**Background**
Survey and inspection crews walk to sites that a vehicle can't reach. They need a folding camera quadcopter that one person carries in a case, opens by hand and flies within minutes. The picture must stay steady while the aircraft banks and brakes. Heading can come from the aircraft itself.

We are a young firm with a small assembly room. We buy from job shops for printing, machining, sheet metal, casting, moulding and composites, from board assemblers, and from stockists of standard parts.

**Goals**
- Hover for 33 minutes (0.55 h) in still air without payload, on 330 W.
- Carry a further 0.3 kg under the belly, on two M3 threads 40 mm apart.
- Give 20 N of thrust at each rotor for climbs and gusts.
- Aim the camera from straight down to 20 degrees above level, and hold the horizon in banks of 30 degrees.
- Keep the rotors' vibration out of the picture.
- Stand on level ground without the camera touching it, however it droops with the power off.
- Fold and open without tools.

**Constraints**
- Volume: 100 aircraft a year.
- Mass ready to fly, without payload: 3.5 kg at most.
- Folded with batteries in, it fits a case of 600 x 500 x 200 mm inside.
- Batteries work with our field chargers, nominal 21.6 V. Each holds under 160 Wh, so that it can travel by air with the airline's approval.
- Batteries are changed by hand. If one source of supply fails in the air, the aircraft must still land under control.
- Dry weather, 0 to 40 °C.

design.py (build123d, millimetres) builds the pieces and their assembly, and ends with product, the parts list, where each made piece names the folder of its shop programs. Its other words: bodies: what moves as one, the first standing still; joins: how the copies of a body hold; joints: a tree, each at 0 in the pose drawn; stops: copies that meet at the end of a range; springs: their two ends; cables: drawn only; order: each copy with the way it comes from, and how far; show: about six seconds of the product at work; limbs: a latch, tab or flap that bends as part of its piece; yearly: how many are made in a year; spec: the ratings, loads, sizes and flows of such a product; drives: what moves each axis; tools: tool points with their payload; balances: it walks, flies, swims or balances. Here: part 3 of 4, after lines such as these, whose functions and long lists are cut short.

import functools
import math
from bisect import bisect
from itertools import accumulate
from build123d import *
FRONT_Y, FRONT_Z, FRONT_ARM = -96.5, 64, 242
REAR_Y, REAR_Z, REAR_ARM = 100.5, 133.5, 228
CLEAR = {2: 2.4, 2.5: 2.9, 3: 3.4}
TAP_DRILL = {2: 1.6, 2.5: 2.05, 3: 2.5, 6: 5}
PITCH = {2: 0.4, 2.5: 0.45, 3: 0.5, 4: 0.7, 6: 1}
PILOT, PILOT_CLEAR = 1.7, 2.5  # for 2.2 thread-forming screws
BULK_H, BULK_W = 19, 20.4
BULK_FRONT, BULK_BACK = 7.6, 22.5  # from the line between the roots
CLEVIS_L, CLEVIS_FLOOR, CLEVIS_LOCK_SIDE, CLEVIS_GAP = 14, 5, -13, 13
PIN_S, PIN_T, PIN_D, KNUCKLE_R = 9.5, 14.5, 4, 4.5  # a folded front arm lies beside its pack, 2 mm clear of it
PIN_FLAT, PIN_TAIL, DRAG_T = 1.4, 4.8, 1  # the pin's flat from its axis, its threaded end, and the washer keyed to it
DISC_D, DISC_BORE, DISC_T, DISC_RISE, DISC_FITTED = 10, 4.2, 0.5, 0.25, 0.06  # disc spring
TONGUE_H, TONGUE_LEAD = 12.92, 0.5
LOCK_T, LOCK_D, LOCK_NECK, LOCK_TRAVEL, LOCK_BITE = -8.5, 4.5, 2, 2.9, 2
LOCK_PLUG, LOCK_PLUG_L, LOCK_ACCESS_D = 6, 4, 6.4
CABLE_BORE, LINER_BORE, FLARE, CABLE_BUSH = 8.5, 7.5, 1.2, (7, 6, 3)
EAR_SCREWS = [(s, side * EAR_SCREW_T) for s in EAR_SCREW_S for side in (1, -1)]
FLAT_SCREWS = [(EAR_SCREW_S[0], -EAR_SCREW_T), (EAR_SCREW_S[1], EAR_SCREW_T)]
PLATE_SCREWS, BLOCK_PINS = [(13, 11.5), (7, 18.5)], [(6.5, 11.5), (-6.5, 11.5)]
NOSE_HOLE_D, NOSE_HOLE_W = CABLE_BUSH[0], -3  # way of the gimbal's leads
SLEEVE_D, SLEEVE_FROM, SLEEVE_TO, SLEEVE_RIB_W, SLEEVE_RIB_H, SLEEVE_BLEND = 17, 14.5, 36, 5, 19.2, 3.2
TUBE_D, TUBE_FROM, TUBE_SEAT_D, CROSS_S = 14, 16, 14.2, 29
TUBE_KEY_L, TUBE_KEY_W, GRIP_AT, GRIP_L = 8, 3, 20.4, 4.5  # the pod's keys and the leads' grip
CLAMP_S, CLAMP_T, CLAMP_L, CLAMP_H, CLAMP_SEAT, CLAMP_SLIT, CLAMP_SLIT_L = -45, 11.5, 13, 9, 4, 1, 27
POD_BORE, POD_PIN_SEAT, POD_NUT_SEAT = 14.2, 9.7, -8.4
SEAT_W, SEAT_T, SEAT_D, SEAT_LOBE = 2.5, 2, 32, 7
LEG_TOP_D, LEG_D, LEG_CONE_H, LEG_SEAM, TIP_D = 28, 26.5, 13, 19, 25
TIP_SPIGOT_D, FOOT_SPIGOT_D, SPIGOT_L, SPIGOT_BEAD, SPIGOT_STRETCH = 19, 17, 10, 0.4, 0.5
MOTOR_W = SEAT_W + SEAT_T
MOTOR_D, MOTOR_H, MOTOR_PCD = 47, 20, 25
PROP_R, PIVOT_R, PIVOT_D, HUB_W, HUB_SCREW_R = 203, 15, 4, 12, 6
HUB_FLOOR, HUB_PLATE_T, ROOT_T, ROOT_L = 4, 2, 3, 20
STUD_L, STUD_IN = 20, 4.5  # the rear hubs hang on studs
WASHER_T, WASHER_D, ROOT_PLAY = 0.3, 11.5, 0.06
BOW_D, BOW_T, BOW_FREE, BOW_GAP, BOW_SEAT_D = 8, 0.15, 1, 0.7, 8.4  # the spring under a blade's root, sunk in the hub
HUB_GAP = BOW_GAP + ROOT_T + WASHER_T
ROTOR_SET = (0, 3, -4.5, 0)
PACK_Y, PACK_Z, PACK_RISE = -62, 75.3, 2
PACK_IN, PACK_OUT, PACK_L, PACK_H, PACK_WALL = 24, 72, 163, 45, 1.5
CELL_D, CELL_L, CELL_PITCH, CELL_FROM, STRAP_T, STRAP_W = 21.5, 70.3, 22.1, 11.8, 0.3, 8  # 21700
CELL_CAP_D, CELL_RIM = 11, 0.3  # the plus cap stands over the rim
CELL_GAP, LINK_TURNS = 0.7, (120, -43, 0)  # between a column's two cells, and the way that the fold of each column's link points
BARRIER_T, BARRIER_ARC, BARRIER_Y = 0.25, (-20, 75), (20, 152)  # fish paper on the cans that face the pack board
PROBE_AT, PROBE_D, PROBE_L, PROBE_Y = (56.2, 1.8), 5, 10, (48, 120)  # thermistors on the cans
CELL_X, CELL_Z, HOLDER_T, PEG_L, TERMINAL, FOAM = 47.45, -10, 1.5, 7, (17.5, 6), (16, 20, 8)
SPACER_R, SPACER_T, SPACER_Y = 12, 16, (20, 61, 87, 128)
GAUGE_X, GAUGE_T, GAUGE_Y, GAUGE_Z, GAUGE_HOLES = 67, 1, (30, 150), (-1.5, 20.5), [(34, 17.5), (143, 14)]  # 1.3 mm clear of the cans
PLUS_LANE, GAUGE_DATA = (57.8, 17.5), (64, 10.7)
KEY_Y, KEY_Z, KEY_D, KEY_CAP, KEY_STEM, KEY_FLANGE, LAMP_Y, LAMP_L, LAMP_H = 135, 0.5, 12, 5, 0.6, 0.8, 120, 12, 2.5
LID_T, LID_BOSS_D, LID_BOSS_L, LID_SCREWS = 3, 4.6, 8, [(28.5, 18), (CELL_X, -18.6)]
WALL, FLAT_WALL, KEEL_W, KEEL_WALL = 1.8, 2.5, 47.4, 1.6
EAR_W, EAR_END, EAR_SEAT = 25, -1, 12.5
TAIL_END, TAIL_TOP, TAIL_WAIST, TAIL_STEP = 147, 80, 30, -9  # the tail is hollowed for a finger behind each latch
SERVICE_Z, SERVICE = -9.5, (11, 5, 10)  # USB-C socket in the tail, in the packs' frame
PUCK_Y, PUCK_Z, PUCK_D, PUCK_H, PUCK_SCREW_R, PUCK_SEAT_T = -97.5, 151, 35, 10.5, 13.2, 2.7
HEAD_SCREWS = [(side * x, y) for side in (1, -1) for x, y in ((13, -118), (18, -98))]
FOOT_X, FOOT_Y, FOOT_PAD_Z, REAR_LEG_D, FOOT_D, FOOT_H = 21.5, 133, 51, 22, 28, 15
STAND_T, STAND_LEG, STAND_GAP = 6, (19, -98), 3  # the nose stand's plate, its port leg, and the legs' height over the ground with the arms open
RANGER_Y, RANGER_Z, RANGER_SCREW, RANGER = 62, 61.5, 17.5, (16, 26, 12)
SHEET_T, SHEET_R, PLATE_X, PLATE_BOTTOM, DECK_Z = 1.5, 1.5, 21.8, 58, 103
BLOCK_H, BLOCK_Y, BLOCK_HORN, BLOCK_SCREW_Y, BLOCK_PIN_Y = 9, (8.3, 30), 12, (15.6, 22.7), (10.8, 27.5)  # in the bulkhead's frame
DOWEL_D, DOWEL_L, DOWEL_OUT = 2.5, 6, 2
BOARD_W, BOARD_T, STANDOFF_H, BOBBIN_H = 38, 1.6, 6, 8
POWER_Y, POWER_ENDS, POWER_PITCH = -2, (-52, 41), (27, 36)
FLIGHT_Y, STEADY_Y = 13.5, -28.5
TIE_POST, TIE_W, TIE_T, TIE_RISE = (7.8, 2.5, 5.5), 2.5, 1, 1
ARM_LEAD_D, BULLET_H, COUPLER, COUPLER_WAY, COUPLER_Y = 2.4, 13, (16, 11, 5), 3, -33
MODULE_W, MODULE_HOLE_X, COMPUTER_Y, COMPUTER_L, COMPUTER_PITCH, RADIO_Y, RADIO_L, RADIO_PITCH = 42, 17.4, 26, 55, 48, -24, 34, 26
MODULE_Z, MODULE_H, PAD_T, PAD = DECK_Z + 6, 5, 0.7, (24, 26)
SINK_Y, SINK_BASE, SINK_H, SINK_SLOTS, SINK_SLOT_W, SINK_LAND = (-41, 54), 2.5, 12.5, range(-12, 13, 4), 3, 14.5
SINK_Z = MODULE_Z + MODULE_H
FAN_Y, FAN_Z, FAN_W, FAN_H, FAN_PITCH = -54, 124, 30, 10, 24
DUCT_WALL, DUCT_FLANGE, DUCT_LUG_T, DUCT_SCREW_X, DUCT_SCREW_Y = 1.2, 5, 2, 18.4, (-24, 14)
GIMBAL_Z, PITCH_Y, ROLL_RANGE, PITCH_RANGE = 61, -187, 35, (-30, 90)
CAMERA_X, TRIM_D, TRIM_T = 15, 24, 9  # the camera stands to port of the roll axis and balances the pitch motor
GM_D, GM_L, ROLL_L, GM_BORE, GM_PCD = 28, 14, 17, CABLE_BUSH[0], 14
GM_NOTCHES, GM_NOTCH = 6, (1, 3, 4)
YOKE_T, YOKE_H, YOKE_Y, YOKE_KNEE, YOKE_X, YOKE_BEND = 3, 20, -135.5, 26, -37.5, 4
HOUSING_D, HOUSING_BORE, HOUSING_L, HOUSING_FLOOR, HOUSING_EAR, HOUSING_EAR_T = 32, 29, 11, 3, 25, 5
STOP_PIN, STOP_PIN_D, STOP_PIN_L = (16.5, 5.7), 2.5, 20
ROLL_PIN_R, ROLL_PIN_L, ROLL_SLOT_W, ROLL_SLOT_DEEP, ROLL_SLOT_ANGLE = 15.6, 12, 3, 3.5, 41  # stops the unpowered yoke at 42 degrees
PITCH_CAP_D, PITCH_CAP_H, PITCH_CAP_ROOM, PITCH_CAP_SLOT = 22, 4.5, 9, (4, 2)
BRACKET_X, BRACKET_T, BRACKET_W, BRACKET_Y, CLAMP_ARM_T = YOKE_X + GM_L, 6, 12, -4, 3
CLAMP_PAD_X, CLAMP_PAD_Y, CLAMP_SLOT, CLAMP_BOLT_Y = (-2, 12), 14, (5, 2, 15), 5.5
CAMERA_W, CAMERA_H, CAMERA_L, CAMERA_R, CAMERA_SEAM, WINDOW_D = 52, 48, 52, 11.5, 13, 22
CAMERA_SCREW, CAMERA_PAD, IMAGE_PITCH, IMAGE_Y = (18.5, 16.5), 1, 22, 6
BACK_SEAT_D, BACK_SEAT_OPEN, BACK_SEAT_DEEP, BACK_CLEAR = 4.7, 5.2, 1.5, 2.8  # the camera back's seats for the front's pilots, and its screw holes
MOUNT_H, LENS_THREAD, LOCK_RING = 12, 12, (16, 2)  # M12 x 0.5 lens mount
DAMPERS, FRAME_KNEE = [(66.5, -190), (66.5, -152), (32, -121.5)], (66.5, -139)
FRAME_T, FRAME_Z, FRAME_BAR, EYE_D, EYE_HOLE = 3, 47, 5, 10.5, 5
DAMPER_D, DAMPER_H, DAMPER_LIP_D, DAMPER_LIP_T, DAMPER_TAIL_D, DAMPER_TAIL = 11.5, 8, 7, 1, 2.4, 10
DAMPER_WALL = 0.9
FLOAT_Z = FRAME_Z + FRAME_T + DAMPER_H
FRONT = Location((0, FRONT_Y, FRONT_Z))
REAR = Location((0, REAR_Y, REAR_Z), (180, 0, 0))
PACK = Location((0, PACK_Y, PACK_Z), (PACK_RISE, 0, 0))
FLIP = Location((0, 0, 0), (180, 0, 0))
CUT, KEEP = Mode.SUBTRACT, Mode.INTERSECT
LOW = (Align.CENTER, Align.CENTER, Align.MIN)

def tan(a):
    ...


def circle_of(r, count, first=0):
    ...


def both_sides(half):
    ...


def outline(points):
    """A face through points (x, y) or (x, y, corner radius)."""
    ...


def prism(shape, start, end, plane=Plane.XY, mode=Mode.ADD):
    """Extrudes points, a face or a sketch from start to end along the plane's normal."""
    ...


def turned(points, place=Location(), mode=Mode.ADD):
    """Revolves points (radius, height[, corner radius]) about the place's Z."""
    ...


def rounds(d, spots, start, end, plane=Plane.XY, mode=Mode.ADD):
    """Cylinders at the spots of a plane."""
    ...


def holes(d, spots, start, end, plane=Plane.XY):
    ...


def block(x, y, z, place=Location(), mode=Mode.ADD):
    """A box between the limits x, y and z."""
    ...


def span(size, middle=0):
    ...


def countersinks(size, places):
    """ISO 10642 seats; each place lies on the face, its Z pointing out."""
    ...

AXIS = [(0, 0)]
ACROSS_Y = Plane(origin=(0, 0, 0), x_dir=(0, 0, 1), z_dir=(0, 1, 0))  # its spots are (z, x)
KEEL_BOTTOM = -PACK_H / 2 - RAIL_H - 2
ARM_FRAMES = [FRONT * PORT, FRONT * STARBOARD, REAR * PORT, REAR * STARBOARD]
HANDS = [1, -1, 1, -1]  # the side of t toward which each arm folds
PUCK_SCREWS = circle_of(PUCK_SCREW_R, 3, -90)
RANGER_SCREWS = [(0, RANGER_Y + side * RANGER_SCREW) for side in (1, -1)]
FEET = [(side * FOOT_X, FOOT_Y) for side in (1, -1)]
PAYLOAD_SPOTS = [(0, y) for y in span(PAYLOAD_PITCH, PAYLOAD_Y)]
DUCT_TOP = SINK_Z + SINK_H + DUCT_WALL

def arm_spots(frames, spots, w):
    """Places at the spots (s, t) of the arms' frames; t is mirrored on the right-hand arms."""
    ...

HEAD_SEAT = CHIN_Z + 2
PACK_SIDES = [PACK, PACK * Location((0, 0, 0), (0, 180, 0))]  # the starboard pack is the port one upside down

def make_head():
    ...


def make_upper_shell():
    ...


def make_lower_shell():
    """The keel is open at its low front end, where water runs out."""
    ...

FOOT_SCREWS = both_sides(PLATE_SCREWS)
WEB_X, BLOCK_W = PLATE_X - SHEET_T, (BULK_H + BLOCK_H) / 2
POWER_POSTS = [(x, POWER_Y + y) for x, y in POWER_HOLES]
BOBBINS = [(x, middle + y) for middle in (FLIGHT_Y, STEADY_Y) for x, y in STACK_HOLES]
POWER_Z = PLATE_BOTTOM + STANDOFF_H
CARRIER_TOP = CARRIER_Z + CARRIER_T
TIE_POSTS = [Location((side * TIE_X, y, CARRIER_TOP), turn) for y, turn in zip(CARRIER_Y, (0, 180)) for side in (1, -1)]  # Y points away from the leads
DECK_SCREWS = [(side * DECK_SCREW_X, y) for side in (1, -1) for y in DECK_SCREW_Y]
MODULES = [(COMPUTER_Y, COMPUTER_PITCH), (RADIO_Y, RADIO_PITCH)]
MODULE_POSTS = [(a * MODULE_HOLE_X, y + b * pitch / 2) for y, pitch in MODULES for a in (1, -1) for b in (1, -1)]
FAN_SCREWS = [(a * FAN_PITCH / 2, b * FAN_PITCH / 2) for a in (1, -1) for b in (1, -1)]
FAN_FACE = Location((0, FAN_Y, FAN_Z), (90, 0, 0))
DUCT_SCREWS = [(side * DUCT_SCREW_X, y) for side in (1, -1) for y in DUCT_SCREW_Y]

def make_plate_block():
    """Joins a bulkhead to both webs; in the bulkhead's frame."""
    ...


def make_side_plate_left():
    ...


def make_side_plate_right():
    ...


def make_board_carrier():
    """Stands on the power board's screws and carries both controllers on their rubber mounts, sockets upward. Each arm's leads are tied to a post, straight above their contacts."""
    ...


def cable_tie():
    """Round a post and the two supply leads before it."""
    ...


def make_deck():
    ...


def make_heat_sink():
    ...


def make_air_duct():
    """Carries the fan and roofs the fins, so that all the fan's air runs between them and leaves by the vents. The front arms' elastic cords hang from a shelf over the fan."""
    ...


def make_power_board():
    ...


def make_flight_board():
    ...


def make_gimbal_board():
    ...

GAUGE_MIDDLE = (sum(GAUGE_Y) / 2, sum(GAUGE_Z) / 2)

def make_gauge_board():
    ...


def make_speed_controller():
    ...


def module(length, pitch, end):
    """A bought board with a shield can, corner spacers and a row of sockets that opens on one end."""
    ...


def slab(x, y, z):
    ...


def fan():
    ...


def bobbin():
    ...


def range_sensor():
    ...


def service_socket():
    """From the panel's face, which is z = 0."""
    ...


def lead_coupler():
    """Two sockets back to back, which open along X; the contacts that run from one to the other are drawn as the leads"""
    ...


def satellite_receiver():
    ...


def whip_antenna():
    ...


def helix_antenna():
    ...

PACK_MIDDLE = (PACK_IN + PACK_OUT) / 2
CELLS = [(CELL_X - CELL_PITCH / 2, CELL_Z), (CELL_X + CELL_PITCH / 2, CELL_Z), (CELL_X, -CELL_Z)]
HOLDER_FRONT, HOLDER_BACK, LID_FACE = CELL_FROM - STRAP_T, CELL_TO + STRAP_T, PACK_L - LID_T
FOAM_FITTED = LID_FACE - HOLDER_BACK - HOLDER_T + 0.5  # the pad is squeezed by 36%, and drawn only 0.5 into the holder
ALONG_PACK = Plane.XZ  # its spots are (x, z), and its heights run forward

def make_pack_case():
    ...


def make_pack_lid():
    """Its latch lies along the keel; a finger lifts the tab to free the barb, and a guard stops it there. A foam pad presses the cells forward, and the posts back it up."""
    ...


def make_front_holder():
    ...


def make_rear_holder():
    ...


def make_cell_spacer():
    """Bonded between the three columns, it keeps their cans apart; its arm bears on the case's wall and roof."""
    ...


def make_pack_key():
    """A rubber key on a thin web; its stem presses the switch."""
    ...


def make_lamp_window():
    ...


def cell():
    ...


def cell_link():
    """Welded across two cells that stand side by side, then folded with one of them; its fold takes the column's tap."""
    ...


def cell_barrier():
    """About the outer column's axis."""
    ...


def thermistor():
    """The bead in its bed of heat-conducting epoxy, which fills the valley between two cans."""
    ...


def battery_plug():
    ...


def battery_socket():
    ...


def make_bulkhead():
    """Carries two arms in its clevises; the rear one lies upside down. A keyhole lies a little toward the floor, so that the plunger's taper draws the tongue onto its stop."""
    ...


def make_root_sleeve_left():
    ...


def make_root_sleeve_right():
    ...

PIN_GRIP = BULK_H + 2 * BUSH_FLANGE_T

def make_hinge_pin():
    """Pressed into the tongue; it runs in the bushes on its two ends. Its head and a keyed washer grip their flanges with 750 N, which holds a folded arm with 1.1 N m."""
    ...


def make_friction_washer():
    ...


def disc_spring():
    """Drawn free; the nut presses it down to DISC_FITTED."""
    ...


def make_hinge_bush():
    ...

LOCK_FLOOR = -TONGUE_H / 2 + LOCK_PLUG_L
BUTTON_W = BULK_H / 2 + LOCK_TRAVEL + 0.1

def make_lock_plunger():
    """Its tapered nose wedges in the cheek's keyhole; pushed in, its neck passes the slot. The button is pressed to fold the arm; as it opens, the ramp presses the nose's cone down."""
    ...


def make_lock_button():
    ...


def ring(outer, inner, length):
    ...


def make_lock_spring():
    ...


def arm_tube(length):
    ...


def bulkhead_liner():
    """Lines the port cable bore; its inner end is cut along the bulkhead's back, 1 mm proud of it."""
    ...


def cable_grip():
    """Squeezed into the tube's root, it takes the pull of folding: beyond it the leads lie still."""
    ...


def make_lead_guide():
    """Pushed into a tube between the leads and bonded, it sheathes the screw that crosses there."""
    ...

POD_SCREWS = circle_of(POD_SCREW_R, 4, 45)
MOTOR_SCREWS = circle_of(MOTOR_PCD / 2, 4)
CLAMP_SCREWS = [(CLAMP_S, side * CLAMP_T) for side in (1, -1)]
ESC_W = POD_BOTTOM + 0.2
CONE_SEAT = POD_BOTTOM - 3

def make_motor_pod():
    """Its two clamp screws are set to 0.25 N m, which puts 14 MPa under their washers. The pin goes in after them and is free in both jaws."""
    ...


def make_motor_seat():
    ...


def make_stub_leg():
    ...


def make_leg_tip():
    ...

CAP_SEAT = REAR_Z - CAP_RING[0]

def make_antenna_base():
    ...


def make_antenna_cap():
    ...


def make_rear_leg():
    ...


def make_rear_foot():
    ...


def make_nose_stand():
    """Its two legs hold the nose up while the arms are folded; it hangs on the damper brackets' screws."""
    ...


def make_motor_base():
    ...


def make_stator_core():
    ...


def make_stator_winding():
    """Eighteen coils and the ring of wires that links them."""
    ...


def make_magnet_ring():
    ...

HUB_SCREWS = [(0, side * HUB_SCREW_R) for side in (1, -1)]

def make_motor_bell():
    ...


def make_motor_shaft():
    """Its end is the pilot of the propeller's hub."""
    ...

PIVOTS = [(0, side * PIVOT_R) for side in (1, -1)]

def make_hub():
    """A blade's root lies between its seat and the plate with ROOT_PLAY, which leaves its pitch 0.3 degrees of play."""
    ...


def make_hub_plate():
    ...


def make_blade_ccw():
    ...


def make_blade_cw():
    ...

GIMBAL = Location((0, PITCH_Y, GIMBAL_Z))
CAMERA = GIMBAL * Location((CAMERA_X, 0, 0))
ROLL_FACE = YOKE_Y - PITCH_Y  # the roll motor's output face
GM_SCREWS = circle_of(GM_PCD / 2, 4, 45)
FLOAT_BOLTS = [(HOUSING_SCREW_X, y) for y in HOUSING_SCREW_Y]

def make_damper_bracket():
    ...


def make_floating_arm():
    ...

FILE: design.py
def damper():
    """A hollow silicone ball; its lips are pulled through the eyes by the tail. Six carry the gimbal at about 32 Hz, under the rotors' 63."""
    neck, lip, tail, top = EYE_HOLE / 2, DAMPER_LIP_D / 2, DAMPER_TAIL_D / 2, DAMPER_H + FRAME_T
    with BuildPart() as part:
        turned([(0, -FRAME_T - DAMPER_LIP_T), (lip - 0.5, -FRAME_T - DAMPER_LIP_T), (lip, -FRAME_T), (neck, -FRAME_T), (neck, 0), (DAMPER_D / 2, 0, 2.6), (DAMPER_D / 2, DAMPER_H, 2.6),
                (neck, DAMPER_H), (neck, top), (lip, top), (lip - 0.5, top + DAMPER_LIP_T), (tail, top + DAMPER_LIP_T + 0.6), (tail - 0.2, top + DAMPER_TAIL), (0, top + DAMPER_TAIL)])
        holes(EYE_HOLE - 2 * DAMPER_WALL, AXIS, -FRAME_T - DAMPER_LIP_T, DAMPER_H / 2)
        turned([(0, DAMPER_WALL), (DAMPER_D / 2 - DAMPER_WALL, DAMPER_WALL, 1.7), (DAMPER_D / 2 - DAMPER_WALL, DAMPER_H - DAMPER_WALL, 1.7), (0, DAMPER_H - DAMPER_WALL)], mode=CUT)
    return part.part


HOUSING_BACK = ROLL_FACE + ROLL_L + HOUSING_FLOOR
HOUSING_FRONT = HOUSING_BACK - HOUSING_FLOOR - HOUSING_L
EAR_TOP = FLOAT_Z - GIMBAL_Z
HOUSING_BOLTS = [(side * x, y - PITCH_Y) for side in (1, -1) for x, y in FLOAT_BOLTS]


def housing_outline():
    with BuildSketch() as sketch:
        Circle(HOUSING_D / 2)
        with Locations((0, EAR_TOP - HOUSING_EAR_T / 2)):
            Rectangle(2 * HOUSING_EAR, HOUSING_EAR_T)
        fillet([v for v in sketch.vertices() if abs(v.X) < HOUSING_EAR - 1 and v.Y < EAR_TOP + 0.1], 2.1)
    return sketch.sketch


def roll_slot():
    """The way of the yoke's stop pin, as (x, z)."""
    with BuildSketch() as sketch:
        SlotArc(Edge.make_circle(ROLL_PIN_R, start_angle=180 - ROLL_SLOT_ANGLE, end_angle=180 + ROLL_SLOT_ANGLE), ROLL_SLOT_W)
    return sketch.sketch

def make_roll_housing():
    floor = ROLL_FACE + ROLL_L
    with BuildPart() as part:
        prism(housing_outline(), -HOUSING_BACK, -HOUSING_FRONT, Plane.XZ)
        holes(HOUSING_BORE, AXIS, HOUSING_FRONT, floor - 2, ACROSS_Y)
        holes(GM_D + 0.1, AXIS, HOUSING_FRONT, floor, ACROSS_Y)  # pilot of the motor
        prism(roll_slot(), -HOUSING_FRONT - ROLL_SLOT_DEEP, -HOUSING_FRONT, Plane.XZ, CUT)
        holes(GM_BORE, AXIS, 0, HOUSING_BACK, ACROSS_Y)
        holes(CLEAR[2], GM_SCREWS, 0, HOUSING_BACK, ACROSS_Y)
        holes(2, HOUSING_BOLTS, EAR_TOP - HOUSING_EAR_T, EAR_TOP)  # M2
    return part.part


def yoke_path(inset):
    """The yoke's outer face, or its inner one."""
    x, y = YOKE_X - YOKE_T + inset, ROLL_FACE - inset
    knee = -YOKE_KNEE + inset * tan(22.5)
    return [(YOKE_H / 2, y), (knee, y, YOKE_BEND + YOKE_T - inset), (x, y - (knee - x), YOKE_BEND + YOKE_T - inset), (x, -YOKE_H / 2)]


STOP_PIN_SEAT = STOP_PIN_D - 0.02  # the pin stops the unpowered camera at 98 degrees down and 60 up, before its leads tear


def make_yoke():
    with BuildPart() as part:
        prism(yoke_path(0) + yoke_path(YOKE_T)[::-1], -YOKE_H / 2, YOKE_H / 2)
        holes(GM_BORE, AXIS, ROLL_FACE - YOKE_T, ROLL_FACE, ACROSS_Y)
        holes(CLEAR[2], GM_SCREWS, ROLL_FACE - YOKE_T, ROLL_FACE, ACROSS_Y)
        countersinks(2, [ACROSS_Y.location * Location((*p, ROLL_FACE - YOKE_T)) * FLIP for p in GM_SCREWS])
        holes(STOP_PIN_SEAT, [(0, -ROLL_PIN_R)], ROLL_FACE - YOKE_T, ROLL_FACE, ACROSS_Y)
        holes(GM_BORE, AXIS, YOKE_X - YOKE_T, YOKE_X, Plane.YZ)
        holes(CLEAR[2], GM_SCREWS, YOKE_X - YOKE_T, YOKE_X, Plane.YZ)
        holes(STOP_PIN_SEAT, [STOP_PIN], YOKE_X - YOKE_T, YOKE_X, Plane.YZ)
    return part.part


def make_pitch_cap():
    """Covers the pitch motor's leads and takes its screws."""
    with BuildPart() as part:
        turned([(0, 0), (PITCH_CAP_D / 2, 0), (PITCH_CAP_D / 2, PITCH_CAP_H - 1.2), (PITCH_CAP_D / 2 - 1.2, PITCH_CAP_H), (0, PITCH_CAP_H)])
        holes(PITCH_CAP_ROOM, AXIS, 0, PITCH_CAP_H - 1.3)
        holes(CLEAR[2], GM_SCREWS, 0, PITCH_CAP_H)
        countersinks(2, [Location((*p, PITCH_CAP_H)) for p in GM_SCREWS])
        block(span(PITCH_CAP_SLOT[0]), (0, PITCH_CAP_D), (0, PITCH_CAP_SLOT[1]), mode=CUT)  # way of the leads
    return part.part


def gimbal_motor(start, end):
    """One half of a gimbal motor along Z, its output face at 0."""
    with BuildPart() as part:
        turned([(GM_BORE / 2, start), (GM_D / 2 - 0.4, start), (GM_D / 2, start + 0.4), (GM_D / 2, end - 0.4), (GM_D / 2 - 0.4, end), (GM_BORE / 2, end)])
        holes(2, GM_SCREWS, *((0, 4.5) if start == 0 else (end - 4.5, end)))
        if start == 0:
            with PolarLocations(GM_D / 2 - GM_NOTCH[0] / 2, GM_NOTCHES, 30):
                Box(*GM_NOTCH, align=LOW, mode=CUT)
    return part.part


BRACKET_H = CAMERA_H + 2 * CAMERA_PAD
ARM_BOLTS = [(BRACKET_X + BRACKET_T / 2, BRACKET_Y + side * 3) for side in (1, -1)]


def bracket_outline():
    with BuildSketch() as sketch:
        Circle(GM_D / 2)
        with Locations((BRACKET_Y, 0)):
            Rectangle(BRACKET_W, BRACKET_H)
        fillet([v for v in sketch.vertices() if 5 < abs(v.Y) < GM_D / 2 + 0.1], 3.2)
    return sketch.sketch


def make_camera_bracket():
    with BuildPart() as part:
        prism(bracket_outline(), BRACKET_X, BRACKET_X + BRACKET_T, Plane.YZ)
        holes(GM_BORE, AXIS, BRACKET_X, 0, Plane.YZ)
        holes(CLEAR[2], GM_SCREWS, BRACKET_X, 0, Plane.YZ)
        holes(4.4, GM_SCREWS, BRACKET_X + BRACKET_T - 2.5, 0, Plane.YZ)
        for side in (1, -1):
            holes(2, ARM_BOLTS, side * BRACKET_H / 2, side * (BRACKET_H / 2 - 5.5))  # M2
            holes(TAP_DRILL[2], ARM_BOLTS, side * BRACKET_H / 2, side * (BRACKET_H / 2 - 7))
    return part.part


CAMERA_BOLTS = [(CLAMP_SLOT[0], CLAMP_BOLT_Y)]


def make_clamp_arm():
    """Its slot lets the camera slide until it balances."""
    (y0, y1), (x0, x1) = span(BRACKET_W, BRACKET_Y), (CAMERA_X + x for x in CLAMP_PAD_X)
    with BuildPart() as part:
        with BuildSketch():
            add(outline([(BRACKET_X, y0), (x1, y0, 1.5), (x1, CLAMP_PAD_Y, 1.5), (x0, CLAMP_PAD_Y, 1.5), (x0, y1, 1.5), (BRACKET_X, y1)]))
            with Locations((CAMERA_X + CLAMP_SLOT[0], CLAMP_SLOT[1])):
                SlotOverall(CLAMP_SLOT[2], CLEAR[2.5], rotation=90, mode=CUT)
            with Locations(*ARM_BOLTS):
                Circle(CLEAR[2] / 2, mode=CUT)
        extrude(amount=CLAMP_ARM_T)
    return part.part


CAMERA_SCREWS = [(a * CAMERA_SCREW[1], b * CAMERA_SCREW[0]) for a in (1, -1) for b in (1, -1)]  # as (z, x)
IMAGE_SCREWS = [(a * IMAGE_PITCH / 2, b * IMAGE_PITCH / 2) for a in (1, -1) for b in (1, -1)]
TRIM_X = CAMERA_W / 2 - WALL


def camera_skin():
    with BuildPart() as room:
        Box(CAMERA_W - 2 * WALL, CAMERA_L - 2 * WALL, CAMERA_H - 2 * WALL)
        fillet(room.edges(), CAMERA_R - WALL)
    with BuildPart() as part:
        Box(CAMERA_W, CAMERA_L, CAMERA_H)
        fillet(part.edges(), CAMERA_R)
        solid = part.part
        add(room.part, mode=CUT)
    return solid, part.part


def make_camera_front():
    solid, skin = camera_skin()
    face = -CAMERA_L / 2
    with BuildPart() as part:
        add(skin)
        rounds(7, CAMERA_SCREWS, face + 2, CAMERA_SEAM, ACROSS_Y)
        rounds(5, IMAGE_SCREWS, face + 1, IMAGE_Y, ACROSS_Y)
        rounds(WINDOW_D + 4, AXIS, face + 1, face + 5.5, ACROSS_Y)
        for side in (1, -1):
            rounds(7, CAMERA_BOLTS, side * (CAMERA_H / 2 - 4.5), side * (CAMERA_H / 2 - 1))
        block((TRIM_X - 3, TRIM_X + 0.5), (-TRIM_D / 2 - 1.7, -TRIM_D / 4), span(TRIM_D - 2))  # cradle of the trim weight
        holes(TRIM_D + 0.4, AXIS, TRIM_X - TRIM_T, TRIM_X, Plane.YZ)
        add(solid, mode=KEEP)
        for side in (1, -1):
            block(span(12, CLAMP_SLOT[0]), (-8, 12), (side * (CAMERA_H / 2 - 1), side * BRACKET_H / 2))
            block(span(2.5, CLAMP_SLOT[0]), (-2, 2), (side * BRACKET_H / 2, side * (BRACKET_H / 2 + 1.2)))  # key in the slot
            holes(3.5, CAMERA_BOLTS, side * (CAMERA_H / 2 - 4.5), side * BRACKET_H / 2)  # for M2.5 inserts
        block(span(60), (CAMERA_SEAM, 40), span(60), mode=CUT)
        rounds(4.4, CAMERA_SCREWS, CAMERA_SEAM, CAMERA_SEAM + 1.2, ACROSS_Y)  # pilots of the back
        turned([(0, -1), (WINDOW_D / 2 + 1.6, -1), (WINDOW_D / 2 + 0.2, 1.2), (WINDOW_D / 2 + 0.2, 4), (WINDOW_D / 2 - 1.5, 4), (WINDOW_D / 2 - 1.5, 6), (0, 6)], ACROSS_Y.offset(face).location, CUT)
        holes(PILOT, CAMERA_SCREWS, CAMERA_SEAM - 8, CAMERA_SEAM + 2, ACROSS_Y)
        holes(PILOT, IMAGE_SCREWS, IMAGE_Y - 7, IMAGE_Y, ACROSS_Y)
        holes(GM_BORE, AXIS, -CAMERA_W, -CAMERA_W / 2 + 3, Plane.YZ)
    return part.part


def make_camera_back():
    """One pilot locates it in a round seat, the opposite one clocks it in a slot, and the other two stand free."""
    solid, skin = camera_skin()
    locating, *free, clocking = CAMERA_SCREWS
    with BuildPart() as part:
        add(skin)
        rounds(7, CAMERA_SCREWS, CAMERA_SEAM, CAMERA_L / 2, ACROSS_Y)
        add(solid, mode=KEEP)
        block(span(60), (-40, CAMERA_SEAM), span(60), mode=CUT)
        holes(BACK_CLEAR, CAMERA_SCREWS, CAMERA_SEAM, CAMERA_L, ACROSS_Y)
        holes(BACK_SEAT_D, [locating], CAMERA_SEAM, CAMERA_SEAM + BACK_SEAT_DEEP, ACROSS_Y)
        holes(BACK_SEAT_OPEN, free, CAMERA_SEAM, CAMERA_SEAM + BACK_SEAT_DEEP, ACROSS_Y)
        with BuildSketch(ACROSS_Y.offset(CAMERA_SEAM)):
            with Locations(clocking):
                SlotOverall(BACK_SEAT_OPEN, BACK_SEAT_D, rotation=math.degrees(math.atan2(clocking[1], clocking[0])))
        extrude(amount=BACK_SEAT_DEEP, mode=CUT)
        holes(4.8, CAMERA_SCREWS, CAMERA_SEAM + 3, CAMERA_L, ACROSS_Y)
    return part.part


def make_trim_weight():
    """Bonded inside the camera's port wall, on the pitch axis; it brings the roll axis into balance."""
    with BuildPart() as part:
        Cylinder(TRIM_D / 2, TRIM_T, align=LOW)
        chamfer(part.edges().group_by(Axis.Z)[-1], 0.5)
    return part.part


def make_puck():
    r = PUCK_D / 2
    with BuildPart() as part:
        turned([(r - 1.5, 0), (r, 0), (r, PUCK_H, 2.5), (0, PUCK_H), (0, PUCK_H - 1.5), (r - 1.5, PUCK_H - 1.5, 1)])
        rounds(6, circle_of(PUCK_SCREW_R, 3, -90), BOARD_T, PUCK_H - 1)
        holes(PILOT, circle_of(PUCK_SCREW_R, 3, -90), 0, PUCK_H - 1.5)
    return part.part


def camera_module():
    """The image board with its lens holder, along the lens's axis from the board's front face."""
    with BuildPart() as part:
        block(span(IMAGE_PITCH + 5), span(IMAGE_PITCH + 5), (-BOARD_T, 0))
        block(span(15), span(15), (0, MOUNT_H))
        block(span(12), span(5, -4), (-BOARD_T - 2, 0))
        holes(PILOT_CLEAR, IMAGE_SCREWS, -BOARD_T, 0)
        holes(LENS_THREAD, AXIS, 3, MOUNT_H)
    return part.part


def lens():
    with BuildPart() as part:
        turned([(0, 5), (6, 5), (6, 15), (8, 15), (9, 22), (9, 27.5), (7.8, 27.5), (7.8, 25.8), (4, 27.5, 12), (0, 27.5)])
    return part.part


def window():
    with BuildPart() as part:
        Cylinder(WINDOW_D / 2, 1, align=LOW)
    return part.part


# ---- Standard parts

KEY_AF = {2: 1.5, 2.5: 2, 3: 2.5, 6: 3}


def screw(head, d, length, socket, top):
    """A screw from its head's profile; socket is the hexagon's size across the flats."""
    with BuildPart() as part:
        turned([(0, -length), (0.38 * d, -length), (d / 2, 0.12 * d - length), *head, (0, top)])
        with BuildSketch(Plane.XY.offset(top)):
            RegularPolygon(socket / 2, 6, major_radius=False)
        extrude(amount=-0.4 * d, mode=CUT)
    return part.part


def cap_screw(d, length):
    r = {2: 3.8, 2.5: 4.5, 3: 5.5}[d] / 2
    return screw([(d / 2, 0), (r, 0), (r, 0.9 * d), (r - 0.08 * d, d)], d, length, KEY_AF[d], d)


def button_screw(d, length):
    r, h = {2.5: (2.35, 1.4), 3: (2.85, 1.65)}[d]
    return screw([(d / 2, 0), (r, 0), (r, 0.15 * h), (0.72 * r, 0.8 * h, 1), (0.45 * r, h)], d, length, KEY_AF[d] - 0.5, h)


def countersunk_screw(d, length):
    return screw([(d / 2, -0.62 * d), (1.12 * d, 0)], d, length, 0.62 * d, 0)


def set_screw(d, length):
    return screw([(d / 2, 0)], d, length, KEY_AF[d], 0)


def shoulder_screw():
    shoulder = HUB_PLATE_T + HUB_GAP
    return screw([(1.5, -shoulder), (PIVOT_D / 2, -shoulder), (PIVOT_D / 2, 0), (3.5, 0), (3.5, 1.2), (3.2, 1.5)], 3, shoulder + HUB_FLOOR, 2, 1.5)


def tapping_screw(length):
    with BuildPart() as part:
        turned([(0, -length), (0.2, -length), (1.1, 1.76 - length), (1.1, 0), (2.1, 0), (2.1, 1.06), (1.4, 1.83), (0, 1.83)])
        for size in ((2.2, 0.5), (0.5, 2.2)):
            block(span(size[0]), span(size[1]), (0.9, 2), mode=CUT)
    return part.part


def lock_nut():
    with BuildPart() as part:
        with BuildSketch():
            RegularPolygon(5.5 / 2, 6, major_radius=False)
            Circle(1.5, mode=CUT)
        extrude(amount=2.4)
        turned([(1.5, 2.4), (2.6, 2.4), (2.2, 4), (1.5, 4)])
    return part.part


def thin_nut(d):
    flats, h = {2.5: (5, 1.25), 3: (5.5, 1.5), 4: (7, 2)}[d]
    r, cone = flats / 2, 0.1 * flats
    with BuildPart() as part:
        with BuildSketch():
            RegularPolygon(r, 6, major_radius=False)
            Circle(d / 2, mode=CUT)
        extrude(amount=h)
        turned([(0, 0), (r, 0), (r + cone, cone * tan(30)), (r + cone, h - cone * tan(30)), (r, h), (0, h)], mode=KEEP)
    return part.part


def bowed_washer():
    """As fitted: pressed down from BOW_FREE, it bears on the blade's root with about 6 N."""
    r, rise = BOW_D / 2, BOW_GAP + 0.04 - BOW_T
    radius = (r * r + rise * rise) / (2 * rise)
    with BuildPart() as part:
        with BuildSketch(Plane.XZ):
            with Locations((0, rise - radius)):
                Circle(radius + BOW_T)
                Circle(radius, mode=CUT)
        extrude(amount=BOW_D, both=True)
        rounds(BOW_D, AXIS, -1, 2, mode=KEEP)
        holes(PIVOT_D + 0.3, AXIS, -1, 2)
    return part.part


def dowel(d, length):
    with BuildPart() as part:
        Cylinder(d / 2, length, align=LOW)
        chamfer(part.edges().filter_by(GeomType.CIRCLE), d / 10)
    return part.part


def insert(d):
    with BuildPart() as part:
        turned([(d / 2, 0), (d / 2 + 0.5, 0), (d / 2 + 0.5, -4), (d / 2, -4)])
    return part.part


def clinch_nut():
    with BuildPart() as part:
        turned([(1.5, -0.9), (2.1, -0.9), (2.1, 0), (3.15, 0), (3.15, 1.5), (1.5, 1.5)])
    return part.part


# ---- Places

def up(z, turn=0):
    return Location((0, 0, z), turn)


def spots(frames, points, z, turn=Location()):
    """Places at the points of each frame, at the height z."""
    return [frame * Location((*p, z)) * turn for frame in frames for p in points]


WORLD = [Location()]
ARM_LENGTHS = [FRONT_ARM, FRONT_ARM, REAR_ARM, REAR_ARM]
SPINS = [1, -1, -1, 1]  # 1: anticlockwise from above
PINS = [frame * Location((PIN_S, hand * PIN_T, 0)) for frame, hand in zip(ARM_FRAMES, HANDS)]
LOCKS = [frame * Location((PIN_S, hand * LOCK_T, 0)) for frame, hand in zip(ARM_FRAMES, HANDS)]
PODS = [frame * Location((length, 0, 0)) for frame, length in zip(ARM_FRAMES, ARM_LENGTHS)]
MOTORS = [pod * up(MOTOR_W) for pod in PODS]
ROTORS = [motor * up(0, turn) for motor, turn in zip(MOTORS, ROTOR_SET)]
HUBS = [rotor * up(MOTOR_H) for rotor in ROTORS]
ROOTS = [hub * up(HUB_FLOOR + BOW_GAP + ROOT_T / 2, turn) * Location((PIVOT_R, 0, 0)) for hub in HUBS for turn in (90, -90)]
BLADES = [root * FLIP if k > 3 else root for k, root in enumerate(ROOTS)]
HUB_TOP = HUB_FLOOR + HUB_GAP + HUB_PLATE_T
PIN_TOP, NUT_SEAT = PIN_GRIP / 2, PIN_GRIP / 2 + DRAG_T + 2 * DISC_T + DISC_FITTED
UPRIGHT = [pin if k < 2 else pin * FLIP for k, pin in enumerate(PINS)]  # every hinge has its nut underneath
OVER = Location((0, 0, FRAME_T), (0, 180, 0))  # turns a flat piece over for the starboard side
AFT, TO_PORT, TO_STARBOARD = Location((0, 0, 0), (-90, 0, 0)), Plane.YZ.location, Plane.YZ.location * FLIP
ROLL_MOTOR = GIMBAL * Location((0, ROLL_FACE, 0)) * AFT
PITCH_MOTOR = GIMBAL * Location((BRACKET_X, 0, 0)) * TO_STARBOARD
CAMERA_AFT = CAMERA * ACROSS_Y.location
CAMERA_SIDES = [CAMERA, CAMERA * Location((2 * CLAMP_SLOT[0], 0, 0), (0, 180, 0))]
PACK_AFT = [side * ALONG_PACK.location for side in PACK_SIDES]
PACK_FLANK = [side * TO_PORT for side in PACK_SIDES]
STACK_Z = CARRIER_TOP + BOBBIN_H
FLIGHT, STEADY = (Location((0, y, STACK_Z), 180) for y in (FLIGHT_Y, STEADY_Y))
# Straps of the series chain: the cell columns that each joins, and the height of its face in ALONG_PACK
STRAPS = [((0, 1), -HOLDER_BACK), ((1, 2), -CELL_FROM)]
LINKS = [Location((*column, -CELL_FROM - CELL_L - CELL_GAP), turn) for column, turn in zip(CELLS, LINK_TURNS)]
TERMINAL_TURN = math.degrees(math.atan2(PLUS_LANE[1] - CELLS[2][1], PLUS_LANE[0] - CELLS[2][0]))
TERMINAL_PLACE = Location((*CELLS[2], -HOLDER_BACK), TERMINAL_TURN) * Location((TERMINAL[0] / 2 - 3.5, 0, 0))
CABLE_BUSHES = [*[FRONT * Location((0, y, NOSE_HOLE_W)) * AFT for y in (BULK_FRONT, BULK_BACK - CABLE_BUSH[2])], ROLL_MOTOR * up(ROLL_L), ROLL_MOTOR * up(-YOKE_T),
                PITCH_MOTOR * up(GM_L), *[PITCH_MOTOR * up(-k * CABLE_BUSH[2]) for k in (1, 2)]]


def block_flanks(row, x):
    """Places on the plate blocks' flanks, their Z pointing out."""
    return [frame * Location((side * x, y, BLOCK_W)) * way for frame in (FRONT, REAR) for side, way in ((1, TO_PORT), (-1, TO_STARBOARD)) for y in row]


def strap_place(pair, z):
    (x0, z0), (x1, z1) = (CELLS[k] for k in pair)
    return Location(((x0 + x1) / 2, (z0 + z1) / 2, z), math.degrees(math.atan2(z1 - z0, x1 - x0)))


def cell_place(column, row):
    """The chain runs from minus at the front of column 0 to plus at the back of column 2, so only column 1 has its plus forward."""
    y = CELL_FROM + row * (CELL_L + CELL_GAP)
    return Location((*CELLS[column], -y - CELL_L)) if column == 1 else Location((*CELLS[column], -y)) * FLIP


CELL_PLACES = [pack * cell_place(column, row) for pack in PACK_AFT for column in range(3) for row in range(2)]


def copies(piece, places):
    return [place * piece for place in places]


if __name__ == "__main__":
    assembly = Compound(children=[
        *copies(make_bulkhead(), [FRONT, REAR]),  # Bulkhead
        Location() * make_side_plate_left(),  # Left side plate-1
        Location() * make_side_plate_right(),  # Right side plate-1
        *copies(make_plate_block(), [FRONT, REAR]),  # Plate block
        *copies(button_screw(3, 16), spots([FRONT, REAR], FOOT_SCREWS, BULK_H / 2 + BLOCK_H)),  # Plate screw
        *copies(dowel(DOWEL_D, DOWEL_L), spots([FRONT, REAR], BLOCK_PINS, BULK_H / 2 - DOWEL_OUT) + block_flanks(BLOCK_PIN_Y, WEB_X + DOWEL_OUT - DOWEL_L)),  # Chassis dowel
        *copies(button_screw(3, 6), block_flanks(BLOCK_SCREW_Y, PLATE_X)),  # Web screw
        *copies(clinch_nut(), spots(WORLD, DECK_SCREWS, DECK_Z - SHEET_T, FLIP)),  # Deck nut
        *copies(ring(4.2, 3, STANDOFF_H), spots(WORLD, POWER_POSTS, PLATE_BOTTOM)),  # Power standoff
        Location((0, POWER_Y, POWER_Z)) * make_power_board(),  # Power board-1
        Location() * make_board_carrier(),  # Board carrier-1
        *copies(button_screw(3, 20), spots(WORLD, POWER_POSTS, CARRIER_TOP)),  # Power board screw
        *copies(cable_tie(), spots(TIE_POSTS, AXIS, TIE_RISE)),  # Cable tie
        up(DECK_Z) * make_deck(),  # Deck-1
        *copies(button_screw(3, 5), spots(WORLD, DECK_SCREWS, DECK_Z + SHEET_T)),  # Deck screw
        *copies(bobbin(), spots(WORLD, BOBBINS, CARRIER_TOP)),  # Rubber mount
        *copies(button_screw(3, 4), spots(WORLD, BOBBINS, CARRIER_TOP - SHEET_T, FLIP) + spots(WORLD, BOBBINS, STACK_Z + BOARD_T)),  # Mount screw
        FLIGHT * make_flight_board(),  # Flight controller-1
        STEADY * make_gimbal_board(),  # Gimbal controller-1
        *copies(ring(4.2, 3, MODULE_Z - DECK_Z), spots(WORLD, MODULE_POSTS, DECK_Z)),  # Module standoff
        Location((0, COMPUTER_Y, MODULE_Z)) * module(COMPUTER_L, COMPUTER_PITCH, 1),  # Video computer-1
        Location((0, RADIO_Y, MODULE_Z)) * module(RADIO_L, RADIO_PITCH, -1),  # Radio-1
        *copies(slab(*PAD, PAD_T), spots(WORLD, [(0, y) for y, _ in MODULES], SINK_Z - PAD_T)),  # Thermal pad
        up(SINK_Z) * make_heat_sink(),  # Heat sink-1
        *copies(cap_screw(3, 12), spots(WORLD, MODULE_POSTS, SINK_Z + SINK_BASE)),  # Sink screw
        Location() * make_air_duct(),  # Air duct-1
        *copies(button_screw(2.5, 5), spots(WORLD, DUCT_SCREWS, SINK_Z + SINK_BASE + DUCT_LUG_T)),  # Duct screw
        Location((0, COUPLER_Y, DUCT_TOP)) * lead_coupler(),  # Lead coupler-1
        FAN_FACE * fan(),  # Fan-1
        *copies(tapping_screw(16), spots([FAN_FACE], FAN_SCREWS, FAN_H)),  # Fan screw
        Location() * make_lower_shell(),  # Lower shell-1
        Location() * make_upper_shell(),  # Upper shell-1
        Location() * make_head(),  # Head-1
        *copies(cap_screw(2.5, 8), arm_spots(range(4), EAR_SCREWS, EAR_SEAT)),  # Ear screw
        *copies(countersunk_screw(2.5, 8), [place * FLIP for place in arm_spots(range(4), FLAT_SCREWS, -BULK_H / 2 - FLAT_WALL)]),  # Shell screw
        *copies(tapping_screw(9.5), spots(WORLD, HEAD_SCREWS, HEAD_SEAT, FLIP)),  # Head screw
        Location((0, PUCK_Y, PUCK_Z)) * satellite_receiver(),  # Satellite receiver-1
        Location((0, PUCK_Y, PUCK_Z)) * make_puck(),  # Puck-1
        *copies(tapping_screw(9.5), spots([Location((0, PUCK_Y, 0))], PUCK_SCREWS, PUCK_Z - PUCK_SEAT_T, FLIP)),  # Puck screw
        Location((0, RANGER_Y, RANGER_Z)) * range_sensor(),  # Range sensor-1
        *copies(tapping_screw(6.5), spots(WORLD, RANGER_SCREWS, RANGER_Z + 2)),  # Sensor screw
        *copies(battery_plug(), PACK_SIDES),  # Battery plug
        PACK * Location((0, TAIL_END - PACK_Y, SERVICE_Z)) * AFT * service_socket(),  # Service socket-1
        *copies(insert(3), spots(WORLD, FEET, FOOT_PAD_Z + 1.6, FLIP)),  # Leg insert
        *copies(insert(3), spots([PACK], PAYLOAD_SPOTS, KEEL_BOTTOM, FLIP)),  # Payload insert
        *copies(make_rear_leg(), spots(WORLD, FEET, 0)),  # Rear leg
        *copies(cap_screw(3, 8), spots(WORLD, FEET, FOOT_PAD_Z - 3, FLIP)),  # Leg screw
        *copies(make_rear_foot(), spots(WORLD, FEET, 0)),  # Rear foot
        *copies(make_hinge_bush(), [pin * side * up(BULK_H / 2) for pin in PINS for side in (Location(), FLIP)]),  # Hinge bush
        *copies(make_root_sleeve_left(), ARM_FRAMES[::2]),  # Left root sleeve
        *copies(make_root_sleeve_right(), ARM_FRAMES[1::2]),  # Right root sleeve
        *copies(bulkhead_liner(), [frame if hand > 0 else frame * FLIP for frame, hand in zip(ARM_FRAMES, HANDS)]),  # Bulkhead liner
        *copies(ring(CABLE_BORE - 0.1, LINER_BORE, TUBE_FROM - CLEVIS_FLOOR - FLARE), [frame * TO_PORT * up(CLEVIS_FLOOR + FLARE) for frame in ARM_FRAMES]),  # Tongue liner
        *copies(make_hinge_pin(), spots(UPRIGHT, AXIS, PIN_TOP)),  # Hinge pin
        *copies(make_friction_washer(), spots(UPRIGHT, AXIS, -PIN_TOP - DRAG_T)),  # Friction washer
        *copies(disc_spring(), [pin * FLIP * up(PIN_TOP + DRAG_T + k * DISC_T) for pin in UPRIGHT for k in range(2)]),  # Hinge spring
        *copies(thin_nut(PIN_D), spots(UPRIGHT, AXIS, -NUT_SEAT, FLIP)),  # Hinge nut
        *copies(make_lock_plunger(), LOCKS),  # Lock plunger
        *copies(make_lock_button(), spots(LOCKS, AXIS, BUTTON_W)),  # Lock button
        *copies(make_lock_spring(), spots(LOCKS, AXIS, LOCK_FLOOR)),  # Lock spring
        *copies(set_screw(LOCK_PLUG, LOCK_PLUG_L), spots(LOCKS, AXIS, -TONGUE_H / 2, FLIP)),  # Lock plug
        *copies(arm_tube(FRONT_ARM), ARM_FRAMES[:2]),  # Front tube
        *copies(arm_tube(REAR_ARM), ARM_FRAMES[2:]),  # Rear tube
        *copies(button_screw(2.5, 25), spots(ARM_FRAMES, [(CROSS_S, 0)], SLEEVE_RIB_H / 2)),  # Cross screw
        *copies(thin_nut(2.5), spots(ARM_FRAMES, [(CROSS_S, 0)], -SLEEVE_RIB_H / 2, FLIP)),  # Cross nut
        *copies(make_lead_guide(), spots(ARM_FRAMES, [(CROSS_S, 0)], 0) + spots(PODS, [(CLAMP_S, 0)], 0)),  # Lead guide
        *copies(cable_grip(), spots(ARM_FRAMES, [(GRIP_AT, 0)], 0)),  # Cable grip
        *copies(make_motor_pod(), PODS),  # Motor pod
        *copies(cap_screw(2.5, 20), spots(PODS, [(CLAMP_S, 0)], POD_PIN_SEAT)),  # Pod pin

        *copies(thin_nut(2.5), spots(PODS, [(CLAMP_S, 0)], POD_NUT_SEAT, FLIP)),  # Pod pin nut
        *copies(ring(7, 3.2, 0.5), spots(PODS, CLAMP_SCREWS, CLAMP_SEAT) + spots(PODS, CLAMP_SCREWS, -CLAMP_SEAT, FLIP)),  # Clamp washer
        *copies(cap_screw(3, 14), spots(PODS, CLAMP_SCREWS, CLAMP_SEAT + 0.5)),  # Clamp screw
        *copies(lock_nut(), spots(PODS, CLAMP_SCREWS, -CLAMP_SEAT - 0.5, FLIP)),  # Clamp nut
        *copies(insert(2.5), spots(PODS, POD_SCREWS, SEAT_W)),  # Seat insert
        *copies(make_motor_seat(), spots(PODS, AXIS, SEAT_W)),  # Motor seat
        *copies(button_screw(2.5, 6), spots(PODS, POD_SCREWS, MOTOR_W)),  # Seat screw
        *copies(button_screw(3, 6), spots(PODS, MOTOR_SCREWS, SEAT_W, FLIP)),  # Motor screw
        *copies(make_speed_controller(), spots(PODS, AXIS, ESC_W)),  # Speed controller
        *copies(make_stub_leg(), PODS[:2]),  # Stub leg
        *copies(make_leg_tip(), spots(PODS[:2], AXIS, -FRONT_Z)),  # Leg tip
        *copies(whip_antenna(), spots(PODS[:2], AXIS, LEG_SEAM - FRONT_Z - SPIGOT_L + WALL)),  # Radio antenna
        *copies(make_antenna_base(), PODS[2:]),  # Antenna base
        *copies(helix_antenna(), spots(PODS[2:], AXIS, CAP_SEAT - 3, FLIP)),  # Heading antenna
        *copies(make_antenna_cap(), spots(PODS[2:], AXIS, CAP_SEAT, FLIP)),  # Antenna cap
        *copies(tapping_screw(9.5), spots(PODS, POD_SCREWS, CONE_SEAT, FLIP)),  # Pod screw
        *copies(make_motor_base(), MOTORS),  # Motor base
        *copies(make_stator_core(), MOTORS),  # Stator core
        *copies(make_stator_winding(), MOTORS),  # Stator winding
        *copies(make_motor_bell(), ROTORS),  # Motor bell
        *copies(make_magnet_ring(), ROTORS),  # Magnet ring
        *copies(make_motor_shaft(), ROTORS),  # Motor shaft
        *copies(make_hub(), HUBS),  # Hub
        *copies(make_hub_plate(), spots(HUBS, AXIS, HUB_TOP - HUB_PLATE_T)),  # Hub plate
        *copies(button_screw(3, 14), spots(HUBS[:2], HUB_SCREWS, HUB_TOP)),  # Hub screw
        *copies(set_screw(3, STUD_L), spots(HUBS[2:], HUB_SCREWS, STUD_L - STUD_IN)),  # Hub stud
        *copies(thin_nut(3), spots(HUBS[2:], HUB_SCREWS, HUB_TOP)),  # Hub nut
        *copies(shoulder_screw(), spots(HUBS, PIVOTS, HUB_TOP)),  # Pivot screw
        *copies(ring(WASHER_D, PIVOT_D + 0.2, WASHER_T), spots(ROOTS, AXIS, ROOT_T / 2)),  # Blade washer
        *copies(bowed_washer(), spots(ROOTS, AXIS, -ROOT_T / 2 - BOW_GAP)),  # Pivot spring
        *copies(make_blade_ccw(), BLADES[:2] + BLADES[6:]),  # Anticlockwise blade
        *copies(make_blade_cw(), BLADES[2:6]),  # Clockwise blade
        *copies(make_damper_bracket(), [up(FRAME_Z), up(FRAME_Z) * OVER]),  # Damper bracket
        Location() * make_nose_stand(),  # Nose stand-1
        *copies(button_screw(3, 20), spots([FRONT], FOOT_SCREWS, FRAME_Z - STAND_T - FRONT_Z, FLIP)),  # Bracket screw
        *copies(damper(), spots(WORLD, both_sides(DAMPERS), FRAME_Z + FRAME_T)),  # Damper
        *copies(make_floating_arm(), [up(FLOAT_Z), up(FLOAT_Z) * OVER]),  # Floating arm
        *copies(cap_screw(2, 8), spots([GIMBAL], HOUSING_BOLTS, EAR_TOP + FRAME_T)),  # Housing screw
        GIMBAL * make_roll_housing(),  # Roll housing-1
        ROLL_MOTOR * gimbal_motor(GM_L / 2, ROLL_L),  # Roll stator-1
        ROLL_MOTOR * gimbal_motor(0, GM_L / 2),  # Roll rotor-1
        PITCH_MOTOR * gimbal_motor(GM_L / 2, GM_L),  # Gimbal stator-1
        PITCH_MOTOR * gimbal_motor(0, GM_L / 2),  # Gimbal rotor-1
        *copies(cap_screw(2, 6), spots([ROLL_MOTOR], GM_SCREWS, ROLL_L + HOUSING_FLOOR)),  # Roll motor screw
        GIMBAL * make_yoke(),  # Yoke-1
        GIMBAL * TO_PORT * Location((*STOP_PIN, YOKE_X - YOKE_T)) * dowel(STOP_PIN_D, STOP_PIN_L),  # Stop pin-1
        GIMBAL * Location((-ROLL_PIN_R, ROLL_FACE - YOKE_T, 0)) * AFT * dowel(STOP_PIN_D, ROLL_PIN_L),  # Roll stop pin-1
        *copies(ring(CABLE_BUSH[0] - 0.1, *CABLE_BUSH[1:]), CABLE_BUSHES),  # Cable bush
        *copies(countersunk_screw(2, 6), spots([ROLL_MOTOR], GM_SCREWS, -YOKE_T, FLIP)),  # Yoke screw
        PITCH_MOTOR * up(GM_L + YOKE_T, -90) * make_pitch_cap(),  # Pitch cap-1
        *copies(countersunk_screw(2, 10), spots([PITCH_MOTOR], GM_SCREWS, GM_L + YOKE_T + PITCH_CAP_H)),  # Pitch motor screw
        GIMBAL * make_camera_bracket(),  # Camera bracket-1
        *copies(cap_screw(2, 6), spots([PITCH_MOTOR], GM_SCREWS, 2.5 - BRACKET_T, FLIP)),  # Camera bracket screw
        *copies(make_clamp_arm(), [GIMBAL * up(z) for z in (BRACKET_H / 2, -BRACKET_H / 2 - CLAMP_ARM_T)]),  # Clamp arm
        *copies(cap_screw(2, 8), spots([GIMBAL], ARM_BOLTS, BRACKET_H / 2 + CLAMP_ARM_T) + spots([GIMBAL], ARM_BOLTS, -BRACKET_H / 2 - CLAMP_ARM_T, FLIP)),  # Clamp arm screw
        CAMERA * make_camera_front(),  # Camera front-1
        CAMERA * make_camera_back(),  # Camera back-1
        CAMERA * Location((TRIM_X, 0, 0)) * TO_STARBOARD * make_trim_weight(),  # Trim weight-1
        *copies(insert(2.5), spots(CAMERA_SIDES, CAMERA_BOLTS, BRACKET_H / 2)),  # Camera insert
        *copies(button_screw(2.5, 6), spots(CAMERA_SIDES, CAMERA_BOLTS, BRACKET_H / 2 + CLAMP_ARM_T)),  # Camera screw
        *copies(tapping_screw(9.5), spots([CAMERA_AFT], CAMERA_SCREWS, CAMERA_SEAM + 3)),  # Camera back screw
        CAMERA_AFT * up(IMAGE_Y) * FLIP * camera_module(),  # Image board-1
        *copies(tapping_screw(6.5), spots([CAMERA_AFT], IMAGE_SCREWS, IMAGE_Y + BOARD_T)),  # Image board screw
        CAMERA_AFT * up(IMAGE_Y) * FLIP * lens(),  # Lens-1
        CAMERA_AFT * up(IMAGE_Y - MOUNT_H) * FLIP * ring(LOCK_RING[0], LENS_THREAD, LOCK_RING[1]),  # Lens lock ring-1
        CAMERA_AFT * up(3 - CAMERA_L / 2) * window(),  # Window-1
        *copies(make_pack_case(), PACK_SIDES),  # Pack case
        *copies(make_pack_lid(), PACK_SIDES),  # Pack lid
        *copies(tapping_screw(9.5), spots(PACK_AFT, LID_SCREWS, -PACK_L, FLIP)),  # Lid screw
        *copies(make_front_holder(), PACK_SIDES),  # Front cell holder
        *copies(make_rear_holder(), PACK_SIDES),  # Rear cell holder
        *copies(cell(), CELL_PLACES),  # Cell
        *copies(make_cell_spacer(), [pack * up(-y - SPACER_T) for pack in PACK_AFT for y in SPACER_Y]),  # Cell spacer
        *copies(ring(CELL_D - 1.3, CELL_CAP_D + 0.5, CELL_RIM - 0.05), spots(CELL_PLACES, AXIS, CELL_L - CELL_RIM)),  # Insulating ring
        *copies(slab(CELL_PITCH + STRAP_W, STRAP_W, STRAP_T), [pack * strap_place(*strap) for pack in PACK_AFT for strap in STRAPS]),  # Cell strap
        *copies(cell_link(), [pack * link for pack in PACK_AFT for link in LINKS]),  # Cell link
        *copies(slab(STRAP_W, STRAP_W, STRAP_T), spots(PACK_AFT, CELLS[:1], -CELL_FROM)),  # Cell tab
        *copies(slab(*TERMINAL, STRAP_T), [pack * TERMINAL_PLACE for pack in PACK_AFT]),  # Plus terminal
        *copies(cell_barrier(), spots(PACK_AFT, [CELLS[1]], -BARRIER_Y[1], up(0, BARRIER_ARC[0]))),  # Cell barrier
        *copies(thermistor(), [pack * up(-y) for pack in PACK_AFT for y in PROBE_Y]),  # Thermistor
        *copies(slab(*FOAM[:2], FOAM_FITTED), spots(PACK_AFT, [(PACK_MIDDLE, 0)], -LID_FACE)),  # Foam pad
        *copies(battery_socket(), PACK_SIDES),  # Battery socket
        *copies(make_gauge_board(), spots(PACK_FLANK, [GAUGE_MIDDLE], GAUGE_X)),  # Pack board
        *copies(tapping_screw(6.5), spots(PACK_FLANK, GAUGE_HOLES, GAUGE_X + GAUGE_T)),  # Pack board screw
        *copies(make_pack_key(), spots(PACK_FLANK, [(KEY_Y, KEY_Z)], PACK_OUT - PACK_WALL)),  # Pack key
        *copies(make_lamp_window(), spots(PACK_FLANK, [(LAMP_Y, KEY_Z)], PACK_OUT - PACK_WALL)),  # Lamp window
    ])


# ---- The product

def made(name, material, finish, folder=None, **more):
    return {name: {"folder": folder or name.lower().replace(" ", "_"), "material": material, "finish": finish, **more}}


def bought(name, what, finish=None, material=None, grams=None, **more):
    facts = {"bought": what, "finish": finish, "material": material, "grams": grams, **more}
    return {name: {key: value for key, value in facts.items() if value}}


def thread(d, start, end, at=AXIS, male=False, pitch=None):
    return [{"male": male, "d": d, "pitch": pitch or PITCH[d], "from": [*p, start], "to": [*p, end]} for p in at]


def named(piece, count=1, k=0):
    """The k-th set of count copies of a piece."""
    return [f"{piece}-{k * count + n + 1}" for n in range(count)]


def one(piece, k=0):
    return f"{piece}-{k + 1}"


def point(place, *p):
    return [round(v, 3) for v in (place * Location(p or (0, 0, 0))).position]


def heading(place, *way):
    return [round(v, 5) for v in (Location((0, 0, 0), place.orientation) * Location(way)).position]


def put(what, way=None, travel=30, **more):
    what = [what] if isinstance(what, str) else what
    return {"put": what, **({"from": way, "travel": travel} if way else {}), **more}


def group(name, *steps):
    return {"group": name, "steps": list(steps)}


NYLON, GREY, BLACK, ANODISED, RUBBER = "PA12", "#3a3a3c plastic", "#2c2c2e paint", "#2c2c2e anodised aluminium", "#252527 rubber"
ALU, HARD_ALU, SHEET_ALU, STEEL = "aluminium 6061-T6", "aluminium 7075-T6", "aluminium 5052-H32", "blackened steel"
BOARD = "green plastic"
MOTOR = "outrunner motor 4107, 380 rpm/V, 20 A, balanced, base 4 x M3 on 25, bell 2 x M3 at 12"
ROLL_DRIVE, PITCH_DRIVE = (f"gimbal motor {size}, 12 V 0.8 A, 7 mm hollow shaft, with magnetic encoder" for size in (2809, 2806))

PIECES = {}
